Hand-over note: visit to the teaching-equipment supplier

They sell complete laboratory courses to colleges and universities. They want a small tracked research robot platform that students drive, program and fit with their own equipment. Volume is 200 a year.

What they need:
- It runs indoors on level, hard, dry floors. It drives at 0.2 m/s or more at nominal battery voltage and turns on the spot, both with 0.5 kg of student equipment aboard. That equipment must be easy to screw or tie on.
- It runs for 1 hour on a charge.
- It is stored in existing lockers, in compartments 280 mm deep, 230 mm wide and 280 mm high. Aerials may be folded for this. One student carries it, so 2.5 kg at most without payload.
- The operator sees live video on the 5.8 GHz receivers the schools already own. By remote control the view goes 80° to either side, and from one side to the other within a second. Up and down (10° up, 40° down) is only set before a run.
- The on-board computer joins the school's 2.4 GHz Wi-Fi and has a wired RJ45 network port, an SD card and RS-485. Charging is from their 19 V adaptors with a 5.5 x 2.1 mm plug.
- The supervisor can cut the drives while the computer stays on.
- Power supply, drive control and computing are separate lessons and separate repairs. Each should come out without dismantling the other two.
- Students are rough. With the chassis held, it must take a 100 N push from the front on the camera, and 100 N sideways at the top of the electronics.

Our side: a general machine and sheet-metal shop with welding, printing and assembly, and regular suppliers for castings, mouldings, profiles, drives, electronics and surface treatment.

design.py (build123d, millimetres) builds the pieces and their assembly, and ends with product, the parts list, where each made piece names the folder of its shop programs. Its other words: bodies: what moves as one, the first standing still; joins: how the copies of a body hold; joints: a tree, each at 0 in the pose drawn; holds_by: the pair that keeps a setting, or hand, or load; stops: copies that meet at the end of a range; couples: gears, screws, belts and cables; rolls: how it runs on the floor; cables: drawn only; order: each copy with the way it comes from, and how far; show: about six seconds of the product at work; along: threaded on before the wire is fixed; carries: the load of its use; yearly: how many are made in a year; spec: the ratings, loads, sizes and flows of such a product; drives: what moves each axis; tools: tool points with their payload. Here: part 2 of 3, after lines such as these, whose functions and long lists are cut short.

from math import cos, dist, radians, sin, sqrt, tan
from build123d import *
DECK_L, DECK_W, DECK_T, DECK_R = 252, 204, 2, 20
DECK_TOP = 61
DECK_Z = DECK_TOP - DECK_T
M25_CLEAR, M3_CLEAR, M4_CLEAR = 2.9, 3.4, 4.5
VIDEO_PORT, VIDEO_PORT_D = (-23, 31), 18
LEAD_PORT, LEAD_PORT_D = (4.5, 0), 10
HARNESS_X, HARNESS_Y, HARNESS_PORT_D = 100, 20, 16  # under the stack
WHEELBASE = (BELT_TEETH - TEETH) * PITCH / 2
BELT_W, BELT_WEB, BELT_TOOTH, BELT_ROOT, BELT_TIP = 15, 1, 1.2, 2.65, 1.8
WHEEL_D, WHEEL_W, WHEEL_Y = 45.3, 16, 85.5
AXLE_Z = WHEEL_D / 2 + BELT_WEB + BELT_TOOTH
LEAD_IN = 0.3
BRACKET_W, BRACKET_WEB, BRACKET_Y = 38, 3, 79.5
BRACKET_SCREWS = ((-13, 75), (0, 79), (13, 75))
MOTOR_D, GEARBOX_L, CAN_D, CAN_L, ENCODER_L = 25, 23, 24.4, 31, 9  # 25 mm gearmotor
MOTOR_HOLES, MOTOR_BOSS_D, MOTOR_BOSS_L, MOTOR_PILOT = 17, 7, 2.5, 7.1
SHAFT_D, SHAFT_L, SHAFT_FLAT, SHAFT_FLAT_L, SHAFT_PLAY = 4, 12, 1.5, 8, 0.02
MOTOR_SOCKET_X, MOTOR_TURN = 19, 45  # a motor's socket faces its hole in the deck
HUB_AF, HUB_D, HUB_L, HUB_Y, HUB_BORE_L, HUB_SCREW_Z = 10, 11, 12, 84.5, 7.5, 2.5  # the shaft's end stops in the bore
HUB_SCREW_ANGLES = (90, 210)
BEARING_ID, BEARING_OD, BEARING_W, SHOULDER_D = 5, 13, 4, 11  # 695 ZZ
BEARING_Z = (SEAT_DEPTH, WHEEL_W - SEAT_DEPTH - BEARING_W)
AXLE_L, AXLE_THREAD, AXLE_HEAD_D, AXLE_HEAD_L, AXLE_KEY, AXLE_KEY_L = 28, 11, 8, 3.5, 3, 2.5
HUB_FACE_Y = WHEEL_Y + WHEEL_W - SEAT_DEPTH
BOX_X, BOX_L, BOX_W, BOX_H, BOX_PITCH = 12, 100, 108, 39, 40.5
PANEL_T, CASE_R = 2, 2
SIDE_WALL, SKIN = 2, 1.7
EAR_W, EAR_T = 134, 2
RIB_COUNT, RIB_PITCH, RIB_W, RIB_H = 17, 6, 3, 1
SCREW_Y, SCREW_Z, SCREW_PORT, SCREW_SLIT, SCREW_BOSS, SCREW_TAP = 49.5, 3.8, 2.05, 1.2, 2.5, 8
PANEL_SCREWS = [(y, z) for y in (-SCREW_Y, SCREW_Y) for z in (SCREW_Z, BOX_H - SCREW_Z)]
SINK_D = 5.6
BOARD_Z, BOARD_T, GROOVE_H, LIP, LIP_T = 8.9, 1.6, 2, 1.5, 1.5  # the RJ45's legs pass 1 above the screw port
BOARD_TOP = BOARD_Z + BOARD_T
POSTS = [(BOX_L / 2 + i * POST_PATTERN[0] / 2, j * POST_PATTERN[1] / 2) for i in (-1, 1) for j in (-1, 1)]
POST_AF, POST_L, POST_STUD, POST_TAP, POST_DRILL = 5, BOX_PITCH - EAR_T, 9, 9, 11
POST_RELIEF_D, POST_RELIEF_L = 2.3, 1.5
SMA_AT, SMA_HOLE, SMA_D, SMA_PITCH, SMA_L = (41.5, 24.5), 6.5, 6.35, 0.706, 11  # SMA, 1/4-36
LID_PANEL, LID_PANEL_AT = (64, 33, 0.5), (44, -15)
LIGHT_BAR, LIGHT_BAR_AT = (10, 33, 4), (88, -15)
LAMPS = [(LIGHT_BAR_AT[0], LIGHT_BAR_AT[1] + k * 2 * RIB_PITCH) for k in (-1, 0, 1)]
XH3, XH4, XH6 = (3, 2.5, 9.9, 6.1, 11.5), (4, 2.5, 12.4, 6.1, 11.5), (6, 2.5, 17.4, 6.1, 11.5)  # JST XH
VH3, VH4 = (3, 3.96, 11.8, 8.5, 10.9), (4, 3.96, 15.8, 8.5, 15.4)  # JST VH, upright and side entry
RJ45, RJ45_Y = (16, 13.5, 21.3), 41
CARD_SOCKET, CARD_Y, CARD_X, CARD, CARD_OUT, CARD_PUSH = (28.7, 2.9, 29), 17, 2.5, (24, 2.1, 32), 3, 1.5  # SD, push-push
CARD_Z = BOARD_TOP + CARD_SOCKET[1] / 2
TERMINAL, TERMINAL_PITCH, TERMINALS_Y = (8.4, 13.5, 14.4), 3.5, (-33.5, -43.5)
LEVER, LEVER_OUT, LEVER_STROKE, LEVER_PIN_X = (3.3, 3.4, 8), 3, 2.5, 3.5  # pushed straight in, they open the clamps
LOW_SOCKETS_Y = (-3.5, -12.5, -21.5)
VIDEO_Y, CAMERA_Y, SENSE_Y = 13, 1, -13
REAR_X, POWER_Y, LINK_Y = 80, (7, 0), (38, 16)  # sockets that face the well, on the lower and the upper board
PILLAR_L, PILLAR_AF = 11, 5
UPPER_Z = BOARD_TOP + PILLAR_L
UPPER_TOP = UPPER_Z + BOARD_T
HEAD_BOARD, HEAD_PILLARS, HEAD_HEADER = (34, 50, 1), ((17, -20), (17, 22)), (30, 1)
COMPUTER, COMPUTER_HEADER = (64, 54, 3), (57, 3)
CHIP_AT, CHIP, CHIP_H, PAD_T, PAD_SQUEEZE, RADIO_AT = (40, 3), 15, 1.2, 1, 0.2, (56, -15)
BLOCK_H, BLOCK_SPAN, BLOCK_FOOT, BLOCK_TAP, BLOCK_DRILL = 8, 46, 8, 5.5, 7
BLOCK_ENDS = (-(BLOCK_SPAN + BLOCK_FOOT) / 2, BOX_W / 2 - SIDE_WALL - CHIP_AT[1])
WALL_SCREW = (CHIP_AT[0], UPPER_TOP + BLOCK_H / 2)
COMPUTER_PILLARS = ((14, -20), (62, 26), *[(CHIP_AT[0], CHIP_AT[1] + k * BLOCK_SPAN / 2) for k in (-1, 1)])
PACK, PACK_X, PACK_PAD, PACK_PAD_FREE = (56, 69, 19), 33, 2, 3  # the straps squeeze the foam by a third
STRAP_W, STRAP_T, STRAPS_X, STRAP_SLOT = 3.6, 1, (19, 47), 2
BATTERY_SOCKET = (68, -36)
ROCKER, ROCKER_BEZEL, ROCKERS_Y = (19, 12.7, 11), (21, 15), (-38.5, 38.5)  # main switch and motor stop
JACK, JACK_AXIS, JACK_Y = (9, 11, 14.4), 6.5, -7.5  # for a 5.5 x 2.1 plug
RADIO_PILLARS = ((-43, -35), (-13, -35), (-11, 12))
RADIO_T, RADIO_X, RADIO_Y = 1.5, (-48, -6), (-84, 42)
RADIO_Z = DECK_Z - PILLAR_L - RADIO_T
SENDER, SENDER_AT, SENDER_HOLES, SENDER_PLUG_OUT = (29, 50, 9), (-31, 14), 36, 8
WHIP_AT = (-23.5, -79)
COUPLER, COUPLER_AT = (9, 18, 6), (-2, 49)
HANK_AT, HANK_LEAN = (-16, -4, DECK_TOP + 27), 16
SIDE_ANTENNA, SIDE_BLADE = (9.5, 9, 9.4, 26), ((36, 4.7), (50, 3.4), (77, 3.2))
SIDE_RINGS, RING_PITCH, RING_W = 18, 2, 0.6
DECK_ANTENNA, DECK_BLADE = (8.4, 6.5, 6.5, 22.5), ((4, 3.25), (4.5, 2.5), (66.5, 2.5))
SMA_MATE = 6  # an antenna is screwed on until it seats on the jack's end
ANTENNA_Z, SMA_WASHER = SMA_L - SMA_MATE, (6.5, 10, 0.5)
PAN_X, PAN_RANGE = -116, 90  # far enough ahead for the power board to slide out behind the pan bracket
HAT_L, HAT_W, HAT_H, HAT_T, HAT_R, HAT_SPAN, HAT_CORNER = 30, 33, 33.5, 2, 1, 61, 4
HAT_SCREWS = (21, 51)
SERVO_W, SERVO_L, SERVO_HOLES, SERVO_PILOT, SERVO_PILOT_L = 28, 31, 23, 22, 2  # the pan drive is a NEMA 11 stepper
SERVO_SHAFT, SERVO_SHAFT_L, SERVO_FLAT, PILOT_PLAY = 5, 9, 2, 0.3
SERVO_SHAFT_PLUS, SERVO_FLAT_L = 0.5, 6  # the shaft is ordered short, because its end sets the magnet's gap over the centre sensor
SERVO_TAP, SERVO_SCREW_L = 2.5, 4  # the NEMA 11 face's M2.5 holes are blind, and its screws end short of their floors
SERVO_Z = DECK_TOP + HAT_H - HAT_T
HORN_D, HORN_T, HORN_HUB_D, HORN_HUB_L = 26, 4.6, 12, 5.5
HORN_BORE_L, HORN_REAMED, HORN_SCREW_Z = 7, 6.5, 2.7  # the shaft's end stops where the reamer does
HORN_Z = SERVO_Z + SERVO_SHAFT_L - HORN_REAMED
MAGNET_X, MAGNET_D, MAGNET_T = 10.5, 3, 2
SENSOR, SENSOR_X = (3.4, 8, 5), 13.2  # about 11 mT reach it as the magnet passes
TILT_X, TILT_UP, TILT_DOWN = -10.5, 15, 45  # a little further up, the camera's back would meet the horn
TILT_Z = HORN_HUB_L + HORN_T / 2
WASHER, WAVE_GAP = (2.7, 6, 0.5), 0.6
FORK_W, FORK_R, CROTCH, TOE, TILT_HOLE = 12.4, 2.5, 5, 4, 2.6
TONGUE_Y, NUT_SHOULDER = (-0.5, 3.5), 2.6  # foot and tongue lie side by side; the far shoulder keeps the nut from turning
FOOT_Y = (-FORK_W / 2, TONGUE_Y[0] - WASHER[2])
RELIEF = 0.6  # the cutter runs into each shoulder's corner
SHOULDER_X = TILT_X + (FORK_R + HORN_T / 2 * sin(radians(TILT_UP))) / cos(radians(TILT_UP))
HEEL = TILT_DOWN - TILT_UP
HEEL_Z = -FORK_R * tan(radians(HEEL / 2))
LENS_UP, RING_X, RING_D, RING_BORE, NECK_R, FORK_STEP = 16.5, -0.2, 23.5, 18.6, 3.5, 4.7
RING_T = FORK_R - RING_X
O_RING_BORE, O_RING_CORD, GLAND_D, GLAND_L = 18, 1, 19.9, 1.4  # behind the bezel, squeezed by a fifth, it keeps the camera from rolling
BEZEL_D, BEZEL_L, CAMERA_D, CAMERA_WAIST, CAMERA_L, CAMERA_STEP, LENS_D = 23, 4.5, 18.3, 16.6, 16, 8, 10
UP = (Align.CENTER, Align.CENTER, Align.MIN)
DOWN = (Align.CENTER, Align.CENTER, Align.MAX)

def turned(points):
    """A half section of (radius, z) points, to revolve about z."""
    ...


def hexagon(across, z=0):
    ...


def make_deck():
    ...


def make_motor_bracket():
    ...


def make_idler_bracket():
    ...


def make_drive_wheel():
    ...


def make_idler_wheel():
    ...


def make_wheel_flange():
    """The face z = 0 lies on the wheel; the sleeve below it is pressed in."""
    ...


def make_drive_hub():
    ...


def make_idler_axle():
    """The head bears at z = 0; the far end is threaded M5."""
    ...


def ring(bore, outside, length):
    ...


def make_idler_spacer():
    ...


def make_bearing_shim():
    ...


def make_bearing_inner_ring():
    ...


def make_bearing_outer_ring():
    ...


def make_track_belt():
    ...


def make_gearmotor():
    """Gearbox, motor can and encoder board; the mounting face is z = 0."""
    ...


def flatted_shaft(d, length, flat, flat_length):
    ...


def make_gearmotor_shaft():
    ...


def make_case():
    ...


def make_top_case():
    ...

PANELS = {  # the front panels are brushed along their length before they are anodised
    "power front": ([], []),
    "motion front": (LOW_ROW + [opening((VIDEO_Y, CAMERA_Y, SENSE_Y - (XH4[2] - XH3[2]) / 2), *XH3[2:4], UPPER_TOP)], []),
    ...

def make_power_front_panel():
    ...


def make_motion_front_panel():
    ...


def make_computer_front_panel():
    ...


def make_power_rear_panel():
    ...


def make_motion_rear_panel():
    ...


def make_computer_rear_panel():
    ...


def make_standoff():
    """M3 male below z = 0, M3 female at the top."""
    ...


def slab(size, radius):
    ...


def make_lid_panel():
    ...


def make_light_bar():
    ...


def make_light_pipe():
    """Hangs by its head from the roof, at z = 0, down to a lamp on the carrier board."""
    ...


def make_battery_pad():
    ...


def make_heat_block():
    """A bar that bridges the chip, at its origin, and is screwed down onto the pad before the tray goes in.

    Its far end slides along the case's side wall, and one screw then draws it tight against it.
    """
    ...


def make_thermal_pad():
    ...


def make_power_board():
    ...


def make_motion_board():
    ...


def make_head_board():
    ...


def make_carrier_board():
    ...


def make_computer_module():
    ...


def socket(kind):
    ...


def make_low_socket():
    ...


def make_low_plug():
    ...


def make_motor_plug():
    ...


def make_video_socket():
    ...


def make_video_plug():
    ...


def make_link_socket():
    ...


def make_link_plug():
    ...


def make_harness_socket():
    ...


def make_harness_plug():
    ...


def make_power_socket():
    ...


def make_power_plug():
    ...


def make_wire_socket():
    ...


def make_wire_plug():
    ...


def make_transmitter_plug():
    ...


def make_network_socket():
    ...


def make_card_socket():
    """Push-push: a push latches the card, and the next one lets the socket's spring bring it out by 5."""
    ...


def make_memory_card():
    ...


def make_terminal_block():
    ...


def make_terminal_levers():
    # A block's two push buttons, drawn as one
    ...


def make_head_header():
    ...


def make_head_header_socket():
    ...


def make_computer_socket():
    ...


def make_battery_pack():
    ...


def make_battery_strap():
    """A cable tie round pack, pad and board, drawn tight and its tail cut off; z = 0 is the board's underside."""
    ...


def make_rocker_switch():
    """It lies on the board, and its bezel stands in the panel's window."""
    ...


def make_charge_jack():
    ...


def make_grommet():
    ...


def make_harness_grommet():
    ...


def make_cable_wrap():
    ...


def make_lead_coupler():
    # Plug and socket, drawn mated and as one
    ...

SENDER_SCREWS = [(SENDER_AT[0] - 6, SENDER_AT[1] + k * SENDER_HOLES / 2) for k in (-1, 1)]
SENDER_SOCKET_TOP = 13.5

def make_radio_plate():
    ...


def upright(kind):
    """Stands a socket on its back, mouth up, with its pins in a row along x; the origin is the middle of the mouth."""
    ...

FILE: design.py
def make_video_transmitter():
    with BuildPart() as unit:
        with Locations(SENDER_AT):
            add(slab(SENDER, 2))
        with Locations((*VIDEO_PORT, SENDER_SOCKET_TOP)):
            Box(XH3[2], XH3[3], XH3[4], align=DOWN, mode=Mode.SUBTRACT)
        with Locations(Pos(*VIDEO_PORT, SENDER_SOCKET_TOP) * upright(XH3)):
            add(socket(XH3))
        with Locations(*SENDER_SCREWS):
            Cylinder(1.25, 6, align=UP, mode=Mode.SUBTRACT)
    return unit.part


def make_antenna_jack():
    """Angled SMA bulkhead jack: the collar bears at z = 0, the lead leaves along x."""
    with BuildPart() as jack:
        Cylinder(SMA_D / 2, SMA_L, align=UP)
        extrude(hexagon(8), -2)
        Box(6, 6, 7, align=DOWN)
        with Locations(Pos(0, 0, -4.5) * Rot(0, 90, 0)):
            Cylinder(1.6, 10, align=UP)
        with Locations((0, 0, SMA_L)):
            Cylinder(2.3, 2, align=DOWN, mode=Mode.SUBTRACT)
    return jack.part


def knuckle(sizes):
    """Half width and thickness of the tongue, and the pin's diameter."""
    return 0.32 * sizes[2], 0.38 * sizes[2], 0.26 * sizes[2]


def antenna_base(sizes):
    coupling, neck, blade, length = sizes
    half, thick, pin = knuckle(sizes)
    shoulder = length - 0.6 * blade - 0.3
    with BuildPart() as base:
        revolve(turned([(SMA_D / 2, 0), (coupling / 2 - 0.5, 0), (coupling / 2, 0.5), (coupling / 2, 8.5), (neck / 2, 9), (neck / 2, shoulder), (0, shoulder), (0, SMA_MATE), (SMA_D / 2, SMA_MATE)]), Axis.Z)
        with BuildSketch(Plane.YZ):
            with Locations((0, length)):
                Circle(half - 0.15)
            with Locations((0, shoulder)):
                Rectangle(2 * half, length - shoulder - 0.8, align=(Align.CENTER, Align.MIN))
        extrude(amount=thick / 2, both=True)
        with Locations((0, 0, length)):
            Cylinder(pin / 2, blade * 0.92, rotation=(0, 90, 0))
    return base.part


def antenna_blade(sizes, rows):
    """Straight along z from the hinge; it folds toward -y."""
    r = sizes[2] / 2
    half, thick, pin = knuckle(sizes)
    top, tip = rows[-1]
    with BuildPart() as blade:
        with BuildSketch(Plane.XZ):
            with BuildLine():
                RadiusArc((0, -1.2 * r), (r, -0.2 * r), -r)
                Polyline((r, -0.2 * r), *[(x, z) for z, x in rows])
                RadiusArc((tip, top), (tip - 2, top + 2), -2)
                Polyline((tip - 2, top + 2), (0, top + 2), (0, -1.2 * r))
            make_face()
        revolve(axis=Axis.Z)
        with Locations((0, half, half)):
            Box(thick + 0.1, 4 * r, 4 * r, align=(Align.CENTER, Align.MAX, Align.MAX), mode=Mode.SUBTRACT)
        Cylinder(pin / 2 + 0.03, 2 * r, rotation=(0, 90, 0), mode=Mode.SUBTRACT)
    return blade.part


def make_side_antenna_base():
    return antenna_base(SIDE_ANTENNA)


def make_side_antenna_blade():
    with BuildPart() as blade:
        add(antenna_blade(SIDE_ANTENNA, SIDE_BLADE))
        with Locations(*[(0, 0, SIDE_RINGS + k * RING_PITCH) for k in range(3)]):
            add(ring(SIDE_ANTENNA[2] - RING_W, 2 * SIDE_ANTENNA[2], RING_W), mode=Mode.SUBTRACT)
    return blade.part


def make_deck_antenna_base():
    return antenna_base(DECK_ANTENNA)


def make_deck_antenna_blade():
    return antenna_blade(DECK_ANTENNA, DECK_BLADE)


# ======================================================================= Camera head

def make_pan_bracket():
    with BuildPart() as hat:
        with BuildSketch(Plane.YZ) as section:
            half = [(HAT_SPAN / 2, 0), (HAT_SPAN / 2, HAT_T), (HAT_W / 2, HAT_T), (HAT_W / 2, HAT_H)]
            under = [(HAT_W / 2 - HAT_T, HAT_H - HAT_T), (HAT_W / 2 - HAT_T, 0)]
            Polygon(*half, *[(-y, z) for y, z in half[::-1]], *[(-y, z) for y, z in under[::-1]], *under, align=None)
            for corners, radius in (((half[2], under[0]), HAT_R), ((half[3], under[1]), HAT_R + HAT_T)):
                fillet([v for v in section.vertices() if any(dist((abs(v.X), v.Y), c) < 0.01 for c in corners)], radius)
        extrude(amount=HAT_L / 2, both=True)
        tips = hat.edges().filter_by(Axis.Z).group_by(Axis.Y)
        fillet(tips[0] + tips[-1], HAT_CORNER)
        with GridLocations(*HAT_SCREWS, 2, 2):
            Cylinder(M3_CLEAR / 2, HAT_T, align=UP, mode=Mode.SUBTRACT)
        with Locations((0, 0, HAT_H)):
            Cylinder((SERVO_PILOT + PILOT_PLAY) / 2, HAT_T, align=DOWN, mode=Mode.SUBTRACT)
            with GridLocations(SERVO_HOLES, SERVO_HOLES, 2, 2):
                Cylinder(M25_CLEAR / 2, HAT_T, align=DOWN, mode=Mode.SUBTRACT)
    return hat.part


def make_pan_servo():
    with BuildPart() as servo:
        with BuildSketch() as square:
            Rectangle(SERVO_W, SERVO_W)
            chamfer(square.vertices(), 1.5)
        extrude(amount=-SERVO_L)
        chamfer(servo.faces().sort_by(Axis.Z)[-1].edges(), 0.4)
        for z in (-6, 7 - SERVO_L):  # the seams between the stator and its two end caps
            with BuildSketch(Plane.XY.offset(z)):
                Rectangle(SERVO_W + 2, SERVO_W + 2)
                RectangleRounded(SERVO_W - 0.8, SERVO_W - 0.8, 3, mode=Mode.SUBTRACT)
            extrude(amount=0.5, mode=Mode.SUBTRACT)
        Cylinder(SERVO_PILOT / 2, SERVO_PILOT_L, align=UP)
        with Locations((0, 0, -8)):
            Cylinder(SERVO_SHAFT / 2 + SHAFT_PLAY, 20, align=UP, mode=Mode.SUBTRACT)
        with GridLocations(SERVO_HOLES, SERVO_HOLES, 2, 2):
            Cylinder(1.25, SERVO_TAP, align=DOWN, mode=Mode.SUBTRACT)
    return servo.part


def make_pan_servo_shaft():
    return flatted_shaft(SERVO_SHAFT, SERVO_SHAFT_L, SERVO_FLAT, SERVO_FLAT_L)


NOTCHES = ((-1, SHOULDER_X, TONGUE_Y[0]), (1, TILT_X + NUT_SHOULDER, TONGUE_Y[1]))  # they leave the tongue; the near shoulder stops the tilt


def make_horn():
    top, bore = HORN_HUB_L + HORN_T, SERVO_SHAFT / 2
    with BuildPart() as horn:
        revolve(turned([(bore, LEAD_IN), (bore + LEAD_IN, 0), (HORN_HUB_D / 2 - LEAD_IN, 0), (HORN_HUB_D / 2, LEAD_IN), (HORN_HUB_D / 2, HORN_HUB_L), (HORN_D / 2, HORN_HUB_L),
                        (HORN_D / 2, top), (0, top), (0, HORN_BORE_L), (bore, HORN_BORE_L)]), Axis.Z)
        for side, x, y in NOTCHES:
            with BuildSketch():
                with Locations((x - HORN_D / 2, y + side * HORN_D / 2)):
                    Rectangle(HORN_D, HORN_D)
            extrude(amount=top, mode=Mode.SUBTRACT)
            with Locations((x - RELIEF, y + side * RELIEF, 0)):
                Cylinder(1, top, align=UP, mode=Mode.SUBTRACT)
        with Locations((TILT_X, 0, TILT_Z)):
            Cylinder(TILT_HOLE / 2, HORN_D, rotation=(90, 0, 0), mode=Mode.SUBTRACT)
        with Locations(Pos(0, 0, HORN_SCREW_Z) * Rot(-90, 0, 0)):
            Cylinder(1.5, HORN_D, align=UP, mode=Mode.SUBTRACT)
        with Locations((MAGNET_X, 0, HORN_HUB_L)):
            Cylinder(MAGNET_D / 2 + 0.05, MAGNET_T, align=UP, mode=Mode.SUBTRACT)
    return horn.part


def holder_outline():
    """Ring and foot across (y) and up (z), about the tilt pin."""
    with BuildSketch() as outline:
        with Locations((0, LENS_UP)):
            Circle(RING_D / 2)
        with Locations((0, -TOE)):
            Rectangle(FORK_W, TOE + LENS_UP, align=(Align.CENTER, Align.MIN))
        fillet([v for v in outline.vertices() if 0 < v.Y < LENS_UP / 2], NECK_R)
    return outline.sketch


def make_camera_holder():
    """A ring on a foot that laps the horn's tongue. The foot's back and its bevelled heel are the two stops."""
    with BuildPart() as holder:
        with BuildSketch(Plane.YZ):
            add(holder_outline())
            with Locations((0, LENS_UP)):
                Circle(RING_BORE / 2, mode=Mode.SUBTRACT)
            with Locations((FOOT_Y[1], CROTCH)):
                RectangleRounded(RING_D, RING_D, 1.5, align=(Align.MIN, Align.MAX), mode=Mode.SUBTRACT)
        extrude(amount=FORK_R, both=True)
        with Locations((RING_X, 0, FORK_STEP)):  # the bezel's seat
            Box(RING_D, RING_D, 2 * RING_D, align=(Align.MAX, Align.CENTER, Align.MIN), mode=Mode.SUBTRACT)
        with Locations(Plane((RING_X, 0, LENS_UP), z_dir=(1, 0, 0))):  # the O-ring's gland
            Cylinder(GLAND_D / 2, GLAND_L, align=UP, mode=Mode.SUBTRACT)
            Cone(GLAND_D / 2 + LEAD_IN, GLAND_D / 2, LEAD_IN, align=UP, mode=Mode.SUBTRACT)
        with BuildSketch(Plane.XZ):
            Polygon((FORK_R, HEEL_Z), (FORK_R, -TOE), (FORK_R - (TOE + HEEL_Z) * tan(radians(HEEL)), -TOE), align=None)
        extrude(amount=FORK_W, both=True, mode=Mode.SUBTRACT)
        Cylinder(TILT_HOLE / 2, FORK_W, rotation=(90, 0, 0), mode=Mode.SUBTRACT)
    return holder.part


def make_camera():
    """Flush-mount camera for an 18.5 mm hole: the bezel bears at z = 0 and the lens looks along z."""
    r = CAMERA_D / 2
    with BuildPart() as shell:
        with BuildSketch(Plane.XZ) as section:
            Polygon((0, -CAMERA_L), (r, -CAMERA_L), (r, -CAMERA_STEP), (CAMERA_WAIST / 2, -CAMERA_STEP), (CAMERA_WAIST / 2, 0.3 - RING_T), (r, 0.3 - RING_T), (r, 0), (BEZEL_D / 2, 0),
                    (BEZEL_D / 2, BEZEL_L - 1), (LENS_D / 2 + 2, BEZEL_L), (LENS_D / 2, BEZEL_L - 1), (LENS_D / 2, BEZEL_L - 3), (0, BEZEL_L - 3), align=None)
            fillet([v for v in section.vertices() if min(dist((v.X, v.Y), c) for c in ((r, -CAMERA_L), (BEZEL_D / 2, BEZEL_L - 1))) < 0.01], 2)
        revolve(axis=Axis.Z)
        with Locations((0, 0, -CAMERA_L)):
            Cone(1.7, 2.2, 2, align=DOWN)
    return shell.part


def make_camera_lens():
    with BuildPart() as lens:
        with BuildSketch(Plane.XZ):
            with BuildLine():
                Polyline((0, 3), (0, 0), (LENS_D / 2, 0), (LENS_D / 2, 1.6))
                RadiusArc((LENS_D / 2, 1.6), (0, 3), -9.7)
            make_face()
        revolve(axis=Axis.Z)
    return lens.part


def make_camera_clip():
    """A spring band round the camera's waist, with four leaves that catch behind the ring."""
    r, barb = CAMERA_WAIST / 2, RING_BORE / 2 + 0.8
    with BuildPart() as clip:
        with Locations((0, 0, -CAMERA_STEP)):
            add(ring(CAMERA_WAIST, CAMERA_WAIST + 0.8, 1.2))
        for turn in range(0, 360, 90):
            with BuildSketch(Plane.XZ.rotated((0, 0, turn))):
                Polygon((r, 0.6 - CAMERA_STEP), (r + 0.4, 0.6 - CAMERA_STEP), (barb, -RING_T), (barb - 0.6, -RING_T), align=None)
            extrude(amount=2, both=True)
    return clip.part


def make_centre_sensor():
    return slab(SENSOR, 0.5)


def make_magnet():
    with BuildPart() as magnet:
        Cylinder(MAGNET_D / 2, MAGNET_T, align=UP)
    return magnet.part


# ======================================================================= Screws, nuts and pillars

def shank(d, length, top=0):
    return [(d / 2, top), (d / 2, 0.12 * d - length), (0.38 * d, -length), (0, -length)]


def domed_screw(d, length, head_d, head_h, rim, crown_d, cross=False):
    with BuildPart() as screw:
        with BuildSketch(Plane.XZ):
            with BuildLine():
                Polyline((head_d / 2, rim), (head_d / 2, 0), *shank(d, length), (0, head_h), (crown_d / 2, head_h))
                RadiusArc((crown_d / 2, head_h), (head_d / 2, rim), head_d * 0.55)
            make_face()
        revolve(axis=Axis.Z)
        if cross:
            with Locations((0, 0, head_h)):
                Box(d, d / 4, head_h * 0.6, align=DOWN, mode=Mode.SUBTRACT)
                Box(d / 4, d, head_h * 0.6, align=DOWN, mode=Mode.SUBTRACT)
        else:
            extrude(hexagon(0.625 * d, head_h), -0.6 * head_h, mode=Mode.SUBTRACT)
    return screw.part


def make_bracket_screw():
    return domed_screw(4, 8, 7.6, 2.2, 0.33, 3.1)


def make_button_screw():
    return domed_screw(3, 6, 5.7, 1.65, 0.25, 2.3)


def make_foot_screw():
    return domed_screw(3, 10, 5.7, 1.65, 0.25, 2.3)


def make_small_screw():
    return domed_screw(2.5, 6, 4.7, 1.4, 0.21, 1.9)


def make_servo_screw():
    return domed_screw(2.5, SERVO_SCREW_L, 4.7, 1.4, 0.21, 1.9)


def make_block_screw():
    return domed_screw(2.5, 14, 4.7, 1.4, 0.21, 1.9)


def make_pan_head_screw():
    return domed_screw(3, 6, 5.6, 2.4, 1.08, 3.2, cross=True)


def make_stack_screw():
    return domed_screw(3, 8, 5.6, 2.4, 1.08, 3.2, cross=True)


def make_panel_screw():
    with BuildPart() as screw:
        revolve(turned([(0, 0), (SINK_D / 2, 0), *shank(2.5, 8, -1.55)]), Axis.Z)
        extrude(hexagon(1.5), -1.1, mode=Mode.SUBTRACT)
    return screw.part


def make_tilt_screw():
    with BuildPart() as screw:
        revolve(turned([(0, 2.5), (2.05, 2.5), (2.25, 2.25), (2.25, 0), *shank(2.5, 16)]), Axis.Z)
        extrude(hexagon(2, 2.5), -1.4, mode=Mode.SUBTRACT)
    return screw.part


def set_screw(length):
    with BuildPart() as screw:
        revolve(turned([(0, 0), *shank(3, length)]), Axis.Z)
        extrude(hexagon(1.5), -1.2, mode=Mode.SUBTRACT)
    return screw.part


def make_hub_set_screw():
    return set_screw(3)


def make_horn_set_screw():
    return set_screw(4)


def nut(d, across, height, collar=0):
    r, corner = across / 2, across / sqrt(3)
    with BuildPart() as body:
        extrude(hexagon(across), height)
        bevel = (corner - r) * 0.7
        revolve(turned([(0, 0), (r, 0), (corner + 0.01, bevel), (corner + 0.01, height - bevel), (r, height), (0, height)]), Axis.Z, mode=Mode.INTERSECT)
        if collar:
            with Locations((0, 0, height)):
                Cone(0.94 * r, 0.8 * r, collar, align=UP)
        Cylinder(d / 2, height + collar, align=UP, mode=Mode.SUBTRACT)
    return body.part


def make_lock_nut():
    return nut(3, 5.5, 2.4, 1.6)


def make_axle_nut():
    return nut(5, 8, 4.7, 1.5)


def make_tilt_nut():
    return nut(2.5, 5, 2, 0.75)


def make_antenna_nut():
    return nut(SMA_D, 8, 2)


def make_antenna_washer():
    return ring(*SMA_WASHER)


def make_axle_washer():
    return ring(5.3, 10, 1)


def make_friction_ring():
    return ring(*WASHER)


def make_wave_washer():
    return ring(*WASHER)  # drawn flat


def make_camera_o_ring():
    with BuildPart() as o_ring:
        Torus((O_RING_BORE + O_RING_CORD) / 2, O_RING_CORD / 2)
    return o_ring.part


def make_pillar():
    with BuildPart() as pillar:
        extrude(hexagon(PILLAR_AF), PILLAR_L)
        Cylinder(1.25, PILLAR_L, align=UP, mode=Mode.SUBTRACT)
    return pillar.part


# ======================================================================= Places

def axle(x, side):
    """z points outward along the axle from the robot's middle plane, y up. Left is side -1."""
    return Pos(x, 0, AXLE_Z) * Rot(0, 0, 90 + 90 * side) * Rot(90, 0, 0)


def lift(z):
    return Pos(0, 0, z)


SIDES = (-1, 1)
FLIP = Rot(180, 0, 0)
ABOUT = Rot(0, 0, 180)
DRIVES = [axle(WHEELBASE / 2, side) for side in SIDES]
IDLERS = [axle(-WHEELBASE / 2, side) for side in SIDES]
MOTORS = [at * lift(BRACKET_Y) * Rot(0, 0, turn) for at, turn in zip(DRIVES, (MOTOR_TURN, 180 - MOTOR_TURN))]
DRIVE_WHEELS, IDLER_WHEELS = [DRIVES[0], DRIVES[1] * ABOUT], [IDLERS[0] * ABOUT, IDLERS[1]]  # turned to mesh with the belts
BOXES = POWER_BOX, MOTION_BOX, COMPUTER_BOX = [Pos(BOX_X, 0, DECK_TOP + k * BOX_PITCH) for k in range(3)]
PAN = Pos(PAN_X, 0, HORN_Z)
TILT = PAN * Pos(TILT_X, 0, TILT_Z)
CAMERA = TILT * Pos(RING_X, 0, LENS_UP) * Rot(0, -90, 0)
SIDE_JACK = COMPUTER_BOX * Pos(SMA_AT[0], SIDE_WALL - BOX_W / 2, SMA_AT[1]) * Rot(90, 0, 0)
DECK_JACK = Pos(*WHIP_AT, RADIO_Z)
SIDE_HINGE = SIDE_JACK * lift(ANTENNA_Z + SIDE_ANTENNA[3])
DECK_HINGE = DECK_JACK * lift(ANTENNA_Z + DECK_ANTENNA[3])
SENDER_PLACE = lift(RADIO_Z + RADIO_T)
SENDER_PLUG = SENDER_PLACE * Pos(*VIDEO_PORT, SENDER_SOCKET_TOP) * upright(XH3)
HANK = Pos(*HANK_AT) * Rot(0, HANK_LEAN, 0)
PILLARS = [Pos(*at, RADIO_Z + RADIO_T) for at in RADIO_PILLARS] + [MOTION_BOX * Pos(*at, BOARD_TOP) for at in HEAD_PILLARS] + [COMPUTER_BOX * Pos(*at, BOARD_TOP) for at in COMPUTER_PILLARS]
PILLAR_GRIPS = [(RADIO_T, DECK_T)] * len(RADIO_PILLARS) + [(BOARD_T, BOARD_T)] * (len(HEAD_PILLARS) + len(COMPUTER_PILLARS))


def front(box, y, z=BOARD_TOP):
    return box * Pos(0, y, z)


def rear(box, y, x=REAR_X):
    return box * Pos(x, y, BOARD_TOP) * ABOUT


def on_tilt_pin(y):
    """z points to the left from a face at y."""
    return TILT * Pos(0, y, 0) * Rot(90, 0, 0)


TERMINALS = [front(box, y) for box in BOXES[1:] for y in TERMINALS_Y]
VIDEO_SOCKETS = [front(MOTION_BOX, y, UPPER_TOP) for y in (VIDEO_Y, CAMERA_Y)]
LINK_SOCKETS = [front(MOTION_BOX, SENSE_Y, UPPER_TOP), *map(rear, BOXES[1:], LINK_Y)]
HARNESS_SOCKETS = [rear(MOTION_BOX, side * HARNESS_Y) for side in SIDES]
POWER_SOCKETS = [*map(rear, BOXES[:2], POWER_Y)]
BATTERY_PLUG = POWER_BOX * Pos(*BATTERY_SOCKET, BOARD_TOP + VH3[4]) * Rot(0, 0, -90) * upright(VH3)
MOTOR_PLUGS = [place * Pos(MOTOR_SOCKET_X, 0, -GEARBOX_L - CAN_L - 3.1) * Rot(0, 180, 0) for place in MOTORS]


def each(make, places):
    piece = make()
    return [place * piece for place in places]


if __name__ == "__main__":
    assembly = Compound(children=[
        lift(DECK_Z) * make_deck(),  # Deck-1
        Pos(*LEAD_PORT, DECK_Z) * make_grommet(),  # Grommet-1
        *each(make_harness_grommet, [Pos(HARNESS_X, side * HARNESS_Y, DECK_Z) for side in SIDES]),  # Harness grommet
        # Track drives
        *each(make_motor_bracket, [at * lift(BRACKET_Y) for at in DRIVES]),  # Motor bracket
        *each(make_gearmotor, MOTORS),  # Gearmotor
        *each(make_gearmotor_shaft, [at * lift(BRACKET_Y) * Rot(0, 0, HUB_SCREW_ANGLES[0]) for at in DRIVES]),  # Gearmotor shaft
        *each(make_motor_plug, MOTOR_PLUGS),  # Motor plug
        *each(make_button_screw, [at * Pos(k * MOTOR_HOLES / 2, 0, BRACKET_WEB) for at in MOTORS for k in (-1, 1)]),  # Motor screw
        *each(make_drive_hub, [at * lift(HUB_Y) for at in DRIVES]),  # Drive hub
        *each(make_hub_set_screw, [at * lift(HUB_Y + HUB_SCREW_Z) * Rot(0, 0, angle) * Rot(0, 90, 0) * lift(tip + 3) for at in DRIVES for angle, tip in zip(HUB_SCREW_ANGLES, (SHAFT_FLAT, (SHAFT_D - SHAFT_PLAY) / 2))]),  # Hub set screw
        *each(make_drive_wheel, [at * lift(WHEEL_Y) for at in DRIVE_WHEELS]),  # Drive wheel
        *each(make_pan_head_screw, [at * lift(HUB_FACE_Y) for at in DRIVES]),  # Wheel screw
        # Idlers and belts
        *each(make_idler_bracket, [at * lift(BRACKET_Y) for at in IDLERS]),  # Idler bracket
        *each(make_idler_wheel, [at * lift(WHEEL_Y) for at in IDLER_WHEELS]),  # Idler wheel
        *each(make_bearing_inner_ring, [at * lift(WHEEL_Y + z) for at in IDLERS for z in BEARING_Z]),  # Bearing inner ring
        *each(make_bearing_outer_ring, [at * lift(WHEEL_Y + z) for at in IDLERS for z in BEARING_Z]),  # Bearing outer ring
        *each(make_bearing_shim, [at * lift(WHEEL_Y + BEARING_Z[0] + BEARING_W) for at in IDLERS]),  # Bearing shim
        *each(make_idler_spacer, [at * lift(BRACKET_Y + BRACKET_WEB) for at in IDLERS]),  # Idler spacer
        *each(make_idler_axle, [at * lift(HUB_FACE_Y) for at in IDLERS]),  # Idler axle
        *each(make_axle_washer, [at * lift(BRACKET_Y) * FLIP for at in IDLERS]),  # Axle washer
        *each(make_axle_nut, [at * lift(BRACKET_Y - 1) * FLIP for at in IDLERS]),  # Axle nut
        *each(make_wheel_flange, [at * face for at in DRIVES + IDLERS for face in (lift(WHEEL_Y) * FLIP, lift(WHEEL_Y + WHEEL_W))]),  # Wheel flange
        *each(make_bracket_screw, [Pos(end * WHEELBASE / 2 + x, side * y, DECK_TOP) for end in (1, -1) for side in SIDES for x, y in BRACKET_SCREWS]),  # Bracket screw
        *each(make_track_belt, [axle(0, side) * lift(WHEEL_Y + (WHEEL_W - BELT_W) / 2) for side in SIDES]),  # Track belt
        # The stack
        *each(make_case, BOXES[:2]),  # Case
        COMPUTER_BOX * make_top_case(),  # Top case-1
        POWER_BOX * make_power_front_panel(),  # Power front panel-1
        MOTION_BOX * make_motion_front_panel(),  # Motion front panel-1
        COMPUTER_BOX * make_computer_front_panel(),  # Computer front panel-1
        POWER_BOX * Pos(BOX_L - PANEL_T, 0, 0) * make_power_rear_panel(),  # Power rear panel-1
        MOTION_BOX * Pos(BOX_L - PANEL_T, 0, 0) * make_motion_rear_panel(),  # Motion rear panel-1
        COMPUTER_BOX * Pos(BOX_L - PANEL_T, 0, 0) * make_computer_rear_panel(),  # Computer rear panel-1
        *each(make_panel_screw, [box * Pos(x, y, z) * Rot(0, turn, 0) for box in BOXES for x, turn in ((0, -90), (BOX_L, 90)) for y, z in PANEL_SCREWS]),  # Panel screw
        *each(make_standoff, [box * Pos(*at, EAR_T) for box in BOXES[:2] for at in POSTS]),  # Standoff
        *each(make_stack_screw, [COMPUTER_BOX * Pos(*at, EAR_T) for at in POSTS]),  # Stack screw
        *each(make_lock_nut, [POWER_BOX * Pos(*at, -DECK_T) * FLIP for at in POSTS]),  # Lock nut
        COMPUTER_BOX * Pos(*LID_PANEL_AT, BOX_H + RIB_H) * make_lid_panel(),  # Lid panel-1
        COMPUTER_BOX * Pos(*LIGHT_BAR_AT, BOX_H + RIB_H) * make_light_bar(),  # Light bar-1
        *each(make_light_pipe, [COMPUTER_BOX * Pos(*at, BOX_H) for at in LAMPS]),  # Light pipe
        # Power box
        POWER_BOX * lift(BOARD_Z) * make_power_board(),  # Power board-1
        POWER_BOX * Pos(PACK_X, 0, BOARD_TOP) * make_battery_pad(),  # Battery pad-1
        POWER_BOX * Pos(PACK_X, 0, BOARD_TOP + PACK_PAD) * make_battery_pack(),  # Battery pack-1
        *each(make_battery_strap, [POWER_BOX * Pos(x, 0, BOARD_Z) for x in STRAPS_X]),  # Battery strap
        BATTERY_PLUG * make_wire_socket(),  # Wire socket-1
        BATTERY_PLUG * make_wire_plug(),  # Wire plug-1
        rear(POWER_BOX, ROCKERS_Y[0], BOX_L) * make_rocker_switch(),  # Main switch-1
        rear(POWER_BOX, ROCKERS_Y[1], BOX_L) * make_rocker_switch(),  # Motor stop switch-1
        rear(POWER_BOX, JACK_Y, BOX_L) * make_charge_jack(),  # Charge jack-1
        *each(make_power_socket, POWER_SOCKETS),  # Power socket
        *each(make_power_plug, POWER_SOCKETS),  # Power plug
        # Motion box
        MOTION_BOX * lift(BOARD_Z) * make_motion_board(),  # Motion board-1
        MOTION_BOX * lift(UPPER_Z) * make_head_board(),  # Head board-1
        MOTION_BOX * Pos(*HEAD_HEADER, BOARD_TOP) * make_head_header_socket(),  # Head header socket-1
        MOTION_BOX * Pos(*HEAD_HEADER, UPPER_Z) * make_head_header(),  # Head header-1
        *each(make_harness_socket, HARNESS_SOCKETS),  # Harness socket
        *each(make_harness_plug, HARNESS_SOCKETS),  # Harness plug
        *each(make_video_socket, VIDEO_SOCKETS),  # Video socket
        *each(make_video_plug, VIDEO_SOCKETS),  # Video plug
        *each(make_link_socket, LINK_SOCKETS),  # Link socket
        *each(make_link_plug, LINK_SOCKETS),  # Link plug
        *each(make_low_socket, [front(box, y) for box in BOXES[1:] for y in LOW_SOCKETS_Y]),  # Low socket
        front(MOTION_BOX, LOW_SOCKETS_Y[-1]) * make_low_plug(),  # Low plug-1
        *each(make_terminal_block, TERMINALS),  # Terminal block
        *each(make_terminal_levers, [at * Pos(-LEVER_OUT, 0, TERMINAL[1] - LEVER[1]) for at in TERMINALS]),  # Terminal levers
        # Computer box
        COMPUTER_BOX * lift(BOARD_Z) * make_carrier_board(),  # Carrier board-1
        COMPUTER_BOX * Pos(*COMPUTER_HEADER, BOARD_TOP) * make_computer_socket(),  # Computer socket-1

        COMPUTER_BOX * lift(UPPER_Z) * make_computer_module(),  # Computer module-1
        COMPUTER_BOX * Pos(*CHIP_AT, UPPER_TOP + CHIP_H - PAD_SQUEEZE / 2) * make_thermal_pad(),  # Thermal pad-1
        COMPUTER_BOX * Pos(*CHIP_AT, UPPER_TOP) * make_heat_block(),  # Heat block-1
        *each(make_block_screw, [at * lift(PILLAR_L + BOARD_T + BLOCK_H) for at in PILLARS[-2:]]),  # Block screw
        COMPUTER_BOX * Pos(WALL_SCREW[0], BOX_W / 2, WALL_SCREW[1]) * Rot(-90, 0, 0) * make_button_screw(),  # Wall screw-1
        front(COMPUTER_BOX, RJ45_Y) * make_network_socket(),  # Network socket-1
        COMPUTER_BOX * Pos(CARD_X, CARD_Y, BOARD_TOP) * make_card_socket(),  # Card socket-1
        COMPUTER_BOX * Pos(CARD[2] - CARD_OUT, CARD_Y, CARD_Z - CARD[1] / 2) * make_memory_card(),  # Memory card-1
        *each(make_pillar, PILLARS),  # Pillar
        *each(make_small_screw, [at * lift(-under) * FLIP for at, (under, _) in zip(PILLARS, PILLAR_GRIPS)]),  # Pillar screw
        *each(make_small_screw, [at * lift(PILLAR_L + over) for at, (_, over) in zip(PILLARS[:-2], PILLAR_GRIPS)]),  # Pillar screw
        # Radios
        lift(RADIO_Z) * make_radio_plate(),  # Radio plate-1
        SENDER_PLACE * make_video_transmitter(),  # Video transmitter-1
        SENDER_PLUG * make_transmitter_plug(),  # Transmitter plug-1
        Pos(*COUPLER_AT, DECK_Z) * make_lead_coupler(),  # Lead coupler-1
        HANK * make_cable_wrap(),  # Cable wrap-1
        *each(make_small_screw, [Pos(*at, RADIO_Z) * FLIP for at in SENDER_SCREWS]),  # Transmitter screw
        *each(make_antenna_jack, [SIDE_JACK, DECK_JACK * Rot(0, 0, 90)]),  # Antenna jack
        *each(make_antenna_washer, [SIDE_JACK * lift(SIDE_WALL), DECK_JACK * lift(RADIO_T)]),  # Antenna washer
        *each(make_antenna_nut, [SIDE_JACK * lift(SIDE_WALL + SMA_WASHER[2]), DECK_JACK * lift(RADIO_T + SMA_WASHER[2])]),  # Antenna nut
        SIDE_JACK * lift(ANTENNA_Z) * ABOUT * make_side_antenna_base(),  # Side antenna base-1
        SIDE_HINGE * ABOUT * Rot(90, 0, 0) * make_side_antenna_blade(),  # Side antenna blade-1
        DECK_JACK * lift(ANTENNA_Z) * make_deck_antenna_base(),  # Deck antenna base-1
        DECK_HINGE * make_deck_antenna_blade(),  # Deck antenna blade-1
        # Camera head
        Pos(PAN_X, 0, DECK_TOP) * make_pan_bracket(),  # Pan bracket-1
        *each(make_foot_screw, [Pos(PAN_X, 0, DECK_TOP + HAT_T) * at for at in GridLocations(*HAT_SCREWS, 2, 2)]),  # Foot screw
        *each(make_lock_nut, [Pos(PAN_X, 0, DECK_Z) * at * FLIP for at in GridLocations(*HAT_SCREWS, 2, 2)]),  # Lock nut
        Pos(PAN_X, 0, SERVO_Z) * make_pan_servo(),  # Pan servo-1
        Pos(PAN_X, 0, SERVO_Z) * Rot(0, 0, 90) * make_pan_servo_shaft(),  # Pan servo shaft-1
        *each(make_servo_screw, [Pos(PAN_X, 0, SERVO_Z + HAT_T) * at for at in GridLocations(SERVO_HOLES, SERVO_HOLES, 2, 2)]),  # Servo screw
        Pos(PAN_X + SENSOR_X, 0, SERVO_Z + HAT_T) * make_centre_sensor(),  # Centre sensor-1
        PAN * make_horn(),  # Horn-1
        PAN * Pos(0, SERVO_FLAT + 4, HORN_SCREW_Z) * Rot(-90, 0, 0) * make_horn_set_screw(),  # Horn set screw-1
        PAN * Pos(MAGNET_X, 0, HORN_HUB_L) * make_magnet(),  # Magnet-1
        TILT * make_camera_holder(),  # Camera holder-1
        *each(make_friction_ring, [on_tilt_pin(FOOT_Y[0]), on_tilt_pin(TONGUE_Y[0])]),  # Friction ring
        on_tilt_pin(FOOT_Y[0] - WASHER[2]) * make_wave_washer(),  # Wave washer-1
        on_tilt_pin(FOOT_Y[0] - WASHER[2] - WAVE_GAP) * make_tilt_screw(),  # Tilt screw-1
        on_tilt_pin(TONGUE_Y[1]) * FLIP * Rot(0, 0, 90) * make_tilt_nut(),  # Tilt nut-1
        CAMERA * lift(-GLAND_L / 2) * make_camera_o_ring(),  # Camera O-ring-1
        CAMERA * make_camera(),  # Camera-1
        CAMERA * lift(BEZEL_L - 3) * make_camera_lens(),  # Camera lens-1
        CAMERA * make_camera_clip(),  # Camera clip-1
    ])


# ======================================================================= Product

def named(piece, *numbers):
    return [f"{piece}-{n}" for n in numbers]


def run(piece, first, count):
    return named(piece, *range(first, first + count))


def made(folder, material, finish, **more):
    return {"folder": folder, "material": material, "finish": finish, **more}


def unit(name, material, finish, grams, **more):
    return {"bought": name, "material": material, "finish": finish, "grams": grams, **more}


def thread(male, d, pitch, start, end):
    return {"male": male, "d": d, "pitch": pitch, "from": list(start), "to": list(end)}


def spot(place):
    return [round(v, 3) for v in place.position]


def put(copies, way=None, travel=30, **more):
    copies = [copies] if isinstance(copies, str) else copies
    return {"put": copies, **({"from": way, "travel": travel} if way else {}), **more}


def group(name, *steps):
    return {"group": name, "steps": list(steps)}


SHEET, BAR, PROFILE, STEEL, BRASS = "aluminium 5052-H32", "aluminium 6061-T6", "aluminium 6063-T6", "free-cutting steel 11SMnPb30", "brass C360"
BLACK, DECK_BLACK, BLACK_PLASTIC, WHITE_PLASTIC, BLACK_STEEL = "#242426 anodised aluminium", "#343436 anodised aluminium", "#1e1e20 plastic", "#ece8dc plastic", "blackened steel"
GEARMOTOR = "DC gear motor 25 mm, 12 V 7 W, 47:1, 103 rpm, with Hall encoder"
SERVO = ("stepper motor NEMA 11, 28 x 28 x 31, bipolar, 1.8 degrees, 3.8 V 0.67 A, holding torque 0.06 N m, "
         f"{SERVO_SHAFT} mm shaft shortened to {SERVO_SHAFT_L} +{SERVO_SHAFT_PLUS}/0 from the face, flat {SERVO_FLAT_L} long")
CAMERA_UNIT = "flush-mount video camera 18.5 mm, 5 V 0.5 W"
TERMINAL_UNIT = "spring terminal block with push buttons, 2 poles at 3.5 mm, 10 A"
ROCKER_UNIT = "rocker switch 21 x 15, 10 A, with angled board pins"
CASE_THREADS = [thread(False, 2.5, 0.45, (x, y, z), (x + way * SCREW_TAP, y, z)) for x, way in ((PANEL_T, 1), (BOX_L - PANEL_T, -1)) for y, z in PANEL_SCREWS]
SMA_NUT = [thread(False, SMA_D, SMA_PITCH, (0, 0, 0), (0, 0, SMA_MATE))]

PIECES = {
    "Deck": made("deck", SHEET, DECK_BLACK),
    "Motor bracket": made("motor_bracket", BAR, BLACK),
    "Idler bracket": made("idler_bracket", BAR, BLACK),
    "Drive wheel": made("drive_wheel", BAR, BLACK),
    "Idler wheel": made("idler_wheel", BAR, BLACK),
    "Wheel flange": made("wheel_flange", BAR, BLACK),
    "Drive hub": made("drive_hub", BRASS, "brass"),
    "Idler axle": made("idler_axle", STEEL, BLACK_STEEL, threads=[thread(True, 5, 0.8, (0, 0, AXLE_THREAD - AXLE_L), (0, 0, -AXLE_L))]),
    "Idler spacer": made("idler_spacer", STEEL, BLACK_STEEL),
    "Bearing shim": made("bearing_shim", STEEL, BLACK_STEEL),
    "Case": made("case", PROFILE, BLACK, threads=CASE_THREADS),
    "Top case": made("top_case", PROFILE, BLACK, threads=CASE_THREADS),
    **{f"{name.capitalize()} panel": made(name.replace(" ", "_") + "_panel", SHEET, DECK_BLACK) for name in PANELS},
    "Standoff": made("standoff", BRASS, "brass", threads=[thread(True, 3, 0.5, (0, 0, -POST_RELIEF_L), (0, 0, -POST_STUD)), thread(False, 3, 0.5, (0, 0, POST_L), (0, 0, POST_L - POST_TAP))]),
    "Lid panel": made("lid_panel", "PET", "#e6e6ee plastic"),
    "Light bar": made("light_bar", "acrylic", "#d8ccd0 plastic"),
    "Battery pad": made("battery_pad", "foam", "black rubber"),
    "Heat block": made("heat_block", BAR, "aluminium", threads=[thread(False, 3, 0.5, (0, BLOCK_ENDS[1], BLOCK_H / 2), (0, BLOCK_ENDS[1] - BLOCK_TAP, BLOCK_H / 2))]),
    "Power board": made("power_board", "FR4", "#1d6b3a plastic"),
    "Motion board": made("motion_board", "FR4", "#1d6b3a plastic"),
    "Head board": made("head_board", "FR4", "#1d6b3a plastic"),
    "Carrier board": made("carrier_board", "FR4", "#1d6b3a plastic"),
    "Radio plate": made("radio_plate", SHEET, BLACK),
    "Pan bracket": made("pan_bracket", "steel DC01", "#242426 paint"),
    "Horn": made("horn", BAR, DECK_BLACK),
    "Camera holder": made("camera_holder", BAR, BLACK),
    "Gearmotor": unit(GEARMOTOR, "steel", "zinc steel", 97, threads=[thread(False, 3, 0.5, (k * MOTOR_HOLES / 2, 0, 0), (k * MOTOR_HOLES / 2, 0, -4)) for k in (-1, 1)]),
    "Gearmotor shaft": unit(GEARMOTOR, "steel", "steel", 2),
    "Track belt": unit("double-sided timing belt DT5-480, 15 wide", "rubber", "black rubber", 21),
    "Bearing inner ring": {"bought": "BEARING 695"},
    "Bearing outer ring": {"bought": "BEARING 695"},
    "Pan servo": unit(SERVO, "steel", "#77777c paint", 107, threads=[thread(False, 2.5, 0.45, spot(at), spot(at * lift(-SERVO_TAP))) for at in GridLocations(SERVO_HOLES, SERVO_HOLES, 2, 2)]),
    "Pan servo shaft": unit(SERVO, "steel", "steel", 3),
    "Centre sensor": unit("Hall switch, potted, 3.5 mT, 5 V 0.02 W", "PA6", BLACK_PLASTIC, 0.3),
    "Magnet": {"bought": "MAGNET 3x2"},
    "Camera": unit(CAMERA_UNIT, "ABS", BLACK_PLASTIC, 11),
    "Camera lens": unit(CAMERA_UNIT, "glass", "#566070 plastic", 0.6),
    "Camera clip": unit(CAMERA_UNIT, "spring steel", "stainless steel", 0.4),
    "Side antenna base": unit("hinged antenna 2.4 GHz, 108 mm, SMA", "ABS", BLACK_PLASTIC, 4, threads=SMA_NUT),
    "Side antenna blade": unit("hinged antenna 2.4 GHz, 108 mm, SMA", "ABS", BLACK_PLASTIC, 6),
    "Deck antenna base": unit("hinged antenna 5.8 GHz, 91 mm, SMA", "ABS", BLACK_PLASTIC, 3, threads=SMA_NUT),
    "Deck antenna blade": unit("hinged antenna 5.8 GHz, 91 mm, SMA", "ABS", BLACK_PLASTIC, 3),
    "Antenna jack": unit("SMA bulkhead jack, angled", "brass", "brass", 4, threads=[thread(True, SMA_D, SMA_PITCH, (0, 0, 0), (0, 0, SMA_L))]),
    "Antenna washer": unit("SMA washer 6.5 x 10 x 0.5", "brass", "brass", 0.2),
    "Antenna nut": unit("SMA nut 1/4-36", "brass", "brass", 0.4, threads=[thread(False, SMA_D, SMA_PITCH, (0, 0, 0), (0, 0, 2))]),
    "Video transmitter": unit("video transmitter 5.8 GHz, 5 V 1 W", "aluminium", BLACK, 18, threads=[thread(False, 2.5, 0.45, (*at, 0), (*at, 6)) for at in SENDER_SCREWS]),
    "Computer module": unit("embedded computer module 64 x 54, 5 V 3 W, with Wi-Fi and USB", "FR4", "#20303a plastic", 24),
    "Light pipe": unit("light pipe 2.4 x 27, round, with head", "PC", "clear", 0.15),
    "Thermal pad": unit("thermal gap pad 15 x 15 x 1", "silicone", "#8aa0b8 plastic", 0.6),
    "Battery pack": unit("lithium battery pack 3S 18650, 11.1 V 3.0 Ah, with protection board and thermistor", "PVC", "#2858b0 plastic", 154),
    "Battery strap": unit("cable tie 3.6 x 300", "PA6", BLACK_PLASTIC, 0.8, flexible=True),
    "Main switch": unit(ROCKER_UNIT, "PA6", BLACK_PLASTIC, 4),
    "Motor stop switch": unit(ROCKER_UNIT, "PA6", "#c0281e plastic", 4),
    "Charge jack": unit("DC jack 5.5 x 2.1, 24 V 5 A, with board pins", "PA6", BLACK_PLASTIC, 1.5),
    "Harness grommet": unit("grommet 13 x 16 for 2 mm sheet", "rubber", "black rubber", 0.6),
    "Grommet": unit("grommet 7 x 10 for 2 mm sheet", "rubber", "black rubber", 0.4),
    "Network socket": unit("RJ45 socket with magnetics", "brass", "chrome", 5, inside=BLACK_PLASTIC),
    "Card socket": unit("SD card socket, push-push", "steel", "chrome", 2),
    "Memory card": unit("SD card", "ABS", BLACK_PLASTIC, 2),
    "Terminal block": unit(TERMINAL_UNIT, "PA6", "#7fbf7a plastic", 2),
    "Terminal levers": unit(TERMINAL_UNIT, "PA6", "#f07820 plastic", 0.2),
    "Head header": unit("pin header 2 x 4, 2.54 mm", "PA6", BLACK_PLASTIC, 0.5),
    "Head header socket": unit("header socket 2 x 4, 2.54 mm", "PA6", BLACK_PLASTIC, 0.6),
    "Computer socket": unit("header socket 2 x 13, 2.54 mm", "PA6", BLACK_PLASTIC, 1.8),
    **{f"{name} {half}": unit(f"JST {series} {half}, {ways} ways", "PA6", WHITE_PLASTIC, round(0.15 * ways, 2))
       for name, series, ways in (("Low", "PH", 3), ("Video", "XH", 3), ("Link", "XH", 4), ("Harness", "XH", 6), ("Power", "VH", 4), ("Wire", "VH", 3)) for half in ("socket", "plug")},
    "Motor plug": unit("JST PH plug, 6 ways", "PA6", WHITE_PLASTIC, 0.5),
    "Transmitter plug": unit("keyed crimp plug 2.5 mm, 3 ways", "PA6", BLACK_PLASTIC, 0.6),
    "Lead coupler": unit("inline connector pair 2.5 mm, 3 ways, latching", "PA6", BLACK_PLASTIC, 1.2),
    "Cable wrap": unit("hook-and-loop cable tie, 15 wide", "fabric", "black rubber", 0.6),
    "Pillar": unit("hexagon spacer M2.5 x 11, tapped through", "brass", "brass", 1.5, threads=[thread(False, 2.5, 0.45, (0, 0, 0), (0, 0, PILLAR_L))]),
    "Bracket screw": {"bought": "ISO7380 M4x8", "finish": BLACK_STEEL},
    **{name: {"bought": "ISO7380 M3x6", "finish": BLACK_STEEL} for name in ("Motor screw", "Wall screw")},
    "Block screw": {"bought": "ISO7380 M2.5x14", "finish": BLACK_STEEL},
    "Foot screw": {"bought": "ISO7380 M3x10", "finish": BLACK_STEEL},
    **{name: {"bought": "ISO7380 M2.5x6", "finish": BLACK_STEEL} for name in ("Pillar screw", "Transmitter screw")},
    "Servo screw": {"bought": f"ISO7380 M2.5x{SERVO_SCREW_L}", "finish": BLACK_STEEL},
    "Wheel screw": {"bought": "ISO7045 M3x6"},
    "Stack screw": {"bought": "ISO7045 M3x8"},
    "Panel screw": {"bought": "ISO10642 M2.5x8", "finish": BLACK_STEEL},
    "Tilt screw": {"bought": "ISO4762 M2.5x16"},
    "Hub set screw": {"bought": "ISO4026 M3x3"},
    "Horn set screw": {"bought": "ISO4026 M3x4", "finish": BLACK_STEEL},
    "Lock nut": {"bought": "ISO10511 M3"},
    "Axle nut": {"bought": "ISO7040 M5"},
    "Tilt nut": {"bought": "ISO10511 M2.5"},
    "Axle washer": {"bought": "ISO7089 M5"},
    "Friction ring": {"bought": "NYLON M2.5"},
    "Wave washer": {"bought": "DIN137 M2.5"},
    "Camera O-ring": {"bought": "ORING 18x1"},
}

ON_BOARD = {
    "Power board-1": ["Power socket-1", "Wire socket-1", "Main switch-1", "Motor stop switch-1", "Charge jack-1"],
    "Motion board-1": ["Power socket-2", *run("Harness socket", 1, 2), "Link socket-2", *run("Low socket", 1, 3), "Head header socket-1", *run("Terminal block", 1, 2)],
    "Head board-1": [*run("Video socket", 1, 2), "Link socket-1", "Head header-1"],
    "Carrier board-1": ["Link socket-3", *run("Low socket", 4, 3), "Computer socket-1", "Network socket-1", "Card socket-1", *run("Terminal block", 3, 2)],
}
PLUGGED = [(f"{name} plug-{n}", f"{name} socket-{n}") for name, count in (("Harness", 2), ("Video", 2), ("Link", 3)) for n in range(1, count + 1)]
PLUGGED += [("Low plug-1", "Low socket-3"), ("Motor plug-1", "Gearmotor-1"), ("Motor plug-2", "Gearmotor-2"), ("Transmitter plug-1", "Video transmitter-1"),
            ("Memory card-1", "Card socket-1"), ("Head header-1", "Head header socket-1"), ("Computer module-1", "Computer socket-1")]
JOINS = [
    *[[part, laminate, "solder"] for laminate, parts in ON_BOARD.items() for part in parts],
    *[[a, b, "press"] for a, b in PLUGGED],  # held by their contact springs, and unplugged by hand
    *[[f"{name} plug-{n}", f"{name} socket-{n}", "snap"] for name, n in (("Wire", 1), ("Power", 1), ("Power", 2))],
    *[[f"Wheel flange-{2 * k + n}", wheel, "press"] for k, wheel in enumerate(run("Drive wheel", 1, 2) + run("Idler wheel", 1, 2)) for n in (1, 2)],
    *[[f"Bearing outer ring-{n}", f"Idler wheel-{(n + 1) // 2}", "press"] for n in (1, 2, 3, 4)],
    *[[strap, held, "tie"] for strap in run("Battery strap", 1, 2) for held in ("Battery pack-1", "Power board-1")],
    ["Battery pad-1", "Power board-1", "glue"], ["Thermal pad-1", "Heat block-1", "glue"],
    ["Lid panel-1", "Top case-1", "glue"], ["Light bar-1", "Top case-1", "glue"], ["Centre sensor-1", "Pan bracket-1", "glue"], ["Magnet-1", "Horn-1", "glue"],
    ["Lead coupler-1", "Deck-1", "glue"],
    *[[copy, "Deck-1", "snap"] for copy in ("Grommet-1", *run("Harness grommet", 1, 2))], ["Camera clip-1", "Camera holder-1", "snap"],
]

ABOVE, BELOW, AHEAD, BEHIND, LEFT, RIGHT = [0, 0, 1], [0, 0, -1], [-1, 0, 0], [1, 0, 0], [0, -1, 0], [0, 1, 0]


def running_gear(n, side):
    """One side's drive and idler: each is built on its bracket and then screwed under the deck."""
    out, inward, pair = [0, side, 0], [0, -side, 0], (2 * n - 1, 2 * n)
    radial = [[-side * cos(radians(angle)), 0, sin(radians(angle))] for angle in HUB_SCREW_ANGLES]
    bearing = [[f"Bearing outer ring-{k}", f"Bearing inner ring-{k}"] for k in pair]
    return [
        group(f"drive wheel {n}", put(f"Drive wheel-{n}"), put(f"Wheel flange-{pair[0]}", inward), put(f"Wheel flange-{pair[1]}", out)),
        group(f"drive {n}", put(f"Motor bracket-{n}"), put([f"Gearmotor-{n}", f"Gearmotor shaft-{n}"], inward), put(named("Motor screw", *pair), out), put(f"Drive hub-{n}", out),
              *[put(f"Hub set screw-{k}", way) for k, way in zip(pair, radial)], put(f"@drive wheel {n}", out), put(f"Wheel screw-{n}", out)),
        put(f"@drive {n}", BELOW, 60), put(run("Bracket screw", 3 * n - 2, 3), ABOVE),
        group(f"idler {n}", put(f"Idler wheel-{n}"), put(f"Wheel flange-{pair[0] + 4}", inward), put(f"Wheel flange-{pair[1] + 4}", out), put(bearing[0], inward), put(f"Bearing shim-{n}", out),
              put(bearing[1], out), put(f"Idler axle-{n}", out, 40), put(f"Idler spacer-{n}", inward), put(f"Idler bracket-{n}", inward), put(f"Axle washer-{n}", inward), put(f"Axle nut-{n}", inward)),
        put(f"@idler {n}", BELOW, 60), put(run("Bracket screw", 3 * n + 4, 3), ABOVE),
        # A toothed belt needs only its slack taken up, with about 5 N a run; a track slips on the floor at about 10 N.
        put(f"Track belt-{n}", in_place="wound"),  # endless: lifted over the flanges with the idler slid back, which is then drawn ahead and its screws tightened
    ]


def fitted(laminate, first_terminal=None):
    """A board and what is soldered on it."""
    steps = [put(laminate), put([part for part in ON_BOARD[laminate] if not part.startswith(("Terminal", "Head header-"))], ABOVE)]
    for n in (first_terminal, first_terminal + 1) if first_terminal else ():
        steps.append(put([f"Terminal block-{n}", f"Terminal levers-{n}"], ABOVE))
    return steps


def closed(k, name):
    """A box's tray and front panel."""
    return [put(f"@{name} tray", AHEAD, 115), put(f"{name.capitalize()} front panel-1", AHEAD), put(run("Panel screw", 8 * k + 1, 4), AHEAD)]


# Wheel, motor, bracket and set screws go in with medium threadlocker; axles, posts, feet and the tilt screw have lock nuts.
# The video lead's contacts are pushed into their housing after it has been threaded through the grommet.
# The well stays open at the rear until its leads are laid in and plugged.
ORDER = [
    put("Deck-1"), put(["Grommet-1", *run("Harness grommet", 1, 2)], ABOVE), put("Lead coupler-1", BELOW),
    group("power tray", *fitted("Power board-1"), put("Battery pad-1", ABOVE), put("Battery pack-1", ABOVE), put(run("Battery strap", 1, 2), in_place="tied"), put("Wire plug-1", ABOVE)),
    group("power box", put("Case-1"), *closed(0, "power")),
    put("@power box", ABOVE, 60), put(run("Standoff", 1, 4), ABOVE), put(run("Lock nut", 1, 4), BELOW, 60),
    *running_gear(1, -1), *running_gear(2, 1),
    group("radio", put("Radio plate-1"), put("Video transmitter-1", ABOVE), put(run("Transmitter screw", 1, 2), BELOW), put("Antenna jack-2", BELOW), put("Antenna washer-2", ABOVE), put("Antenna nut-2", ABOVE),
          put(run("Pillar", 1, 3), ABOVE), put(run("Pillar screw", 1, 3), BELOW)),
    put("@radio", BELOW, 70), put(run("Pillar screw", 10, 3), ABOVE),
    group("head board", *fitted("Head board-1"), put("Head header-1", BELOW)),
    group("motion tray", *fitted("Motion board-1", 1), put(run("Pillar", 4, 2), ABOVE), put(run("Pillar screw", 4, 2), BELOW), put("@head board", ABOVE), put(run("Pillar screw", 13, 2), ABOVE)),
    group("motion box", put("Case-2"), *closed(1, "motion")),
    put("@motion box", ABOVE, 60), put(run("Standoff", 5, 4), ABOVE),
    group("heat block", put("Heat block-1"), put("Thermal pad-1", BELOW)),
    group("computer tray", *fitted("Carrier board-1", 3), put(run("Pillar", 6, 4), ABOVE), put(run("Pillar screw", 6, 4), BELOW), put("Computer module-1", ABOVE), put(run("Pillar screw", 15, 2), ABOVE),
          put("@heat block", ABOVE), put(run("Block screw", 1, 2), ABOVE)),
    group("computer box", put("Top case-1"), put("Antenna jack-1", RIGHT, 15), put("Antenna washer-1", LEFT), put("Antenna nut-1", LEFT), *closed(2, "computer"), put("Wall screw-1", RIGHT),
          put("Memory card-1", AHEAD, 40), put(run("Light pipe", 1, 3), ABOVE, 35), put(["Lid panel-1", "Light bar-1"], ABOVE)),
    put("@computer box", ABOVE, 60), put(run("Stack screw", 1, 4), ABOVE),
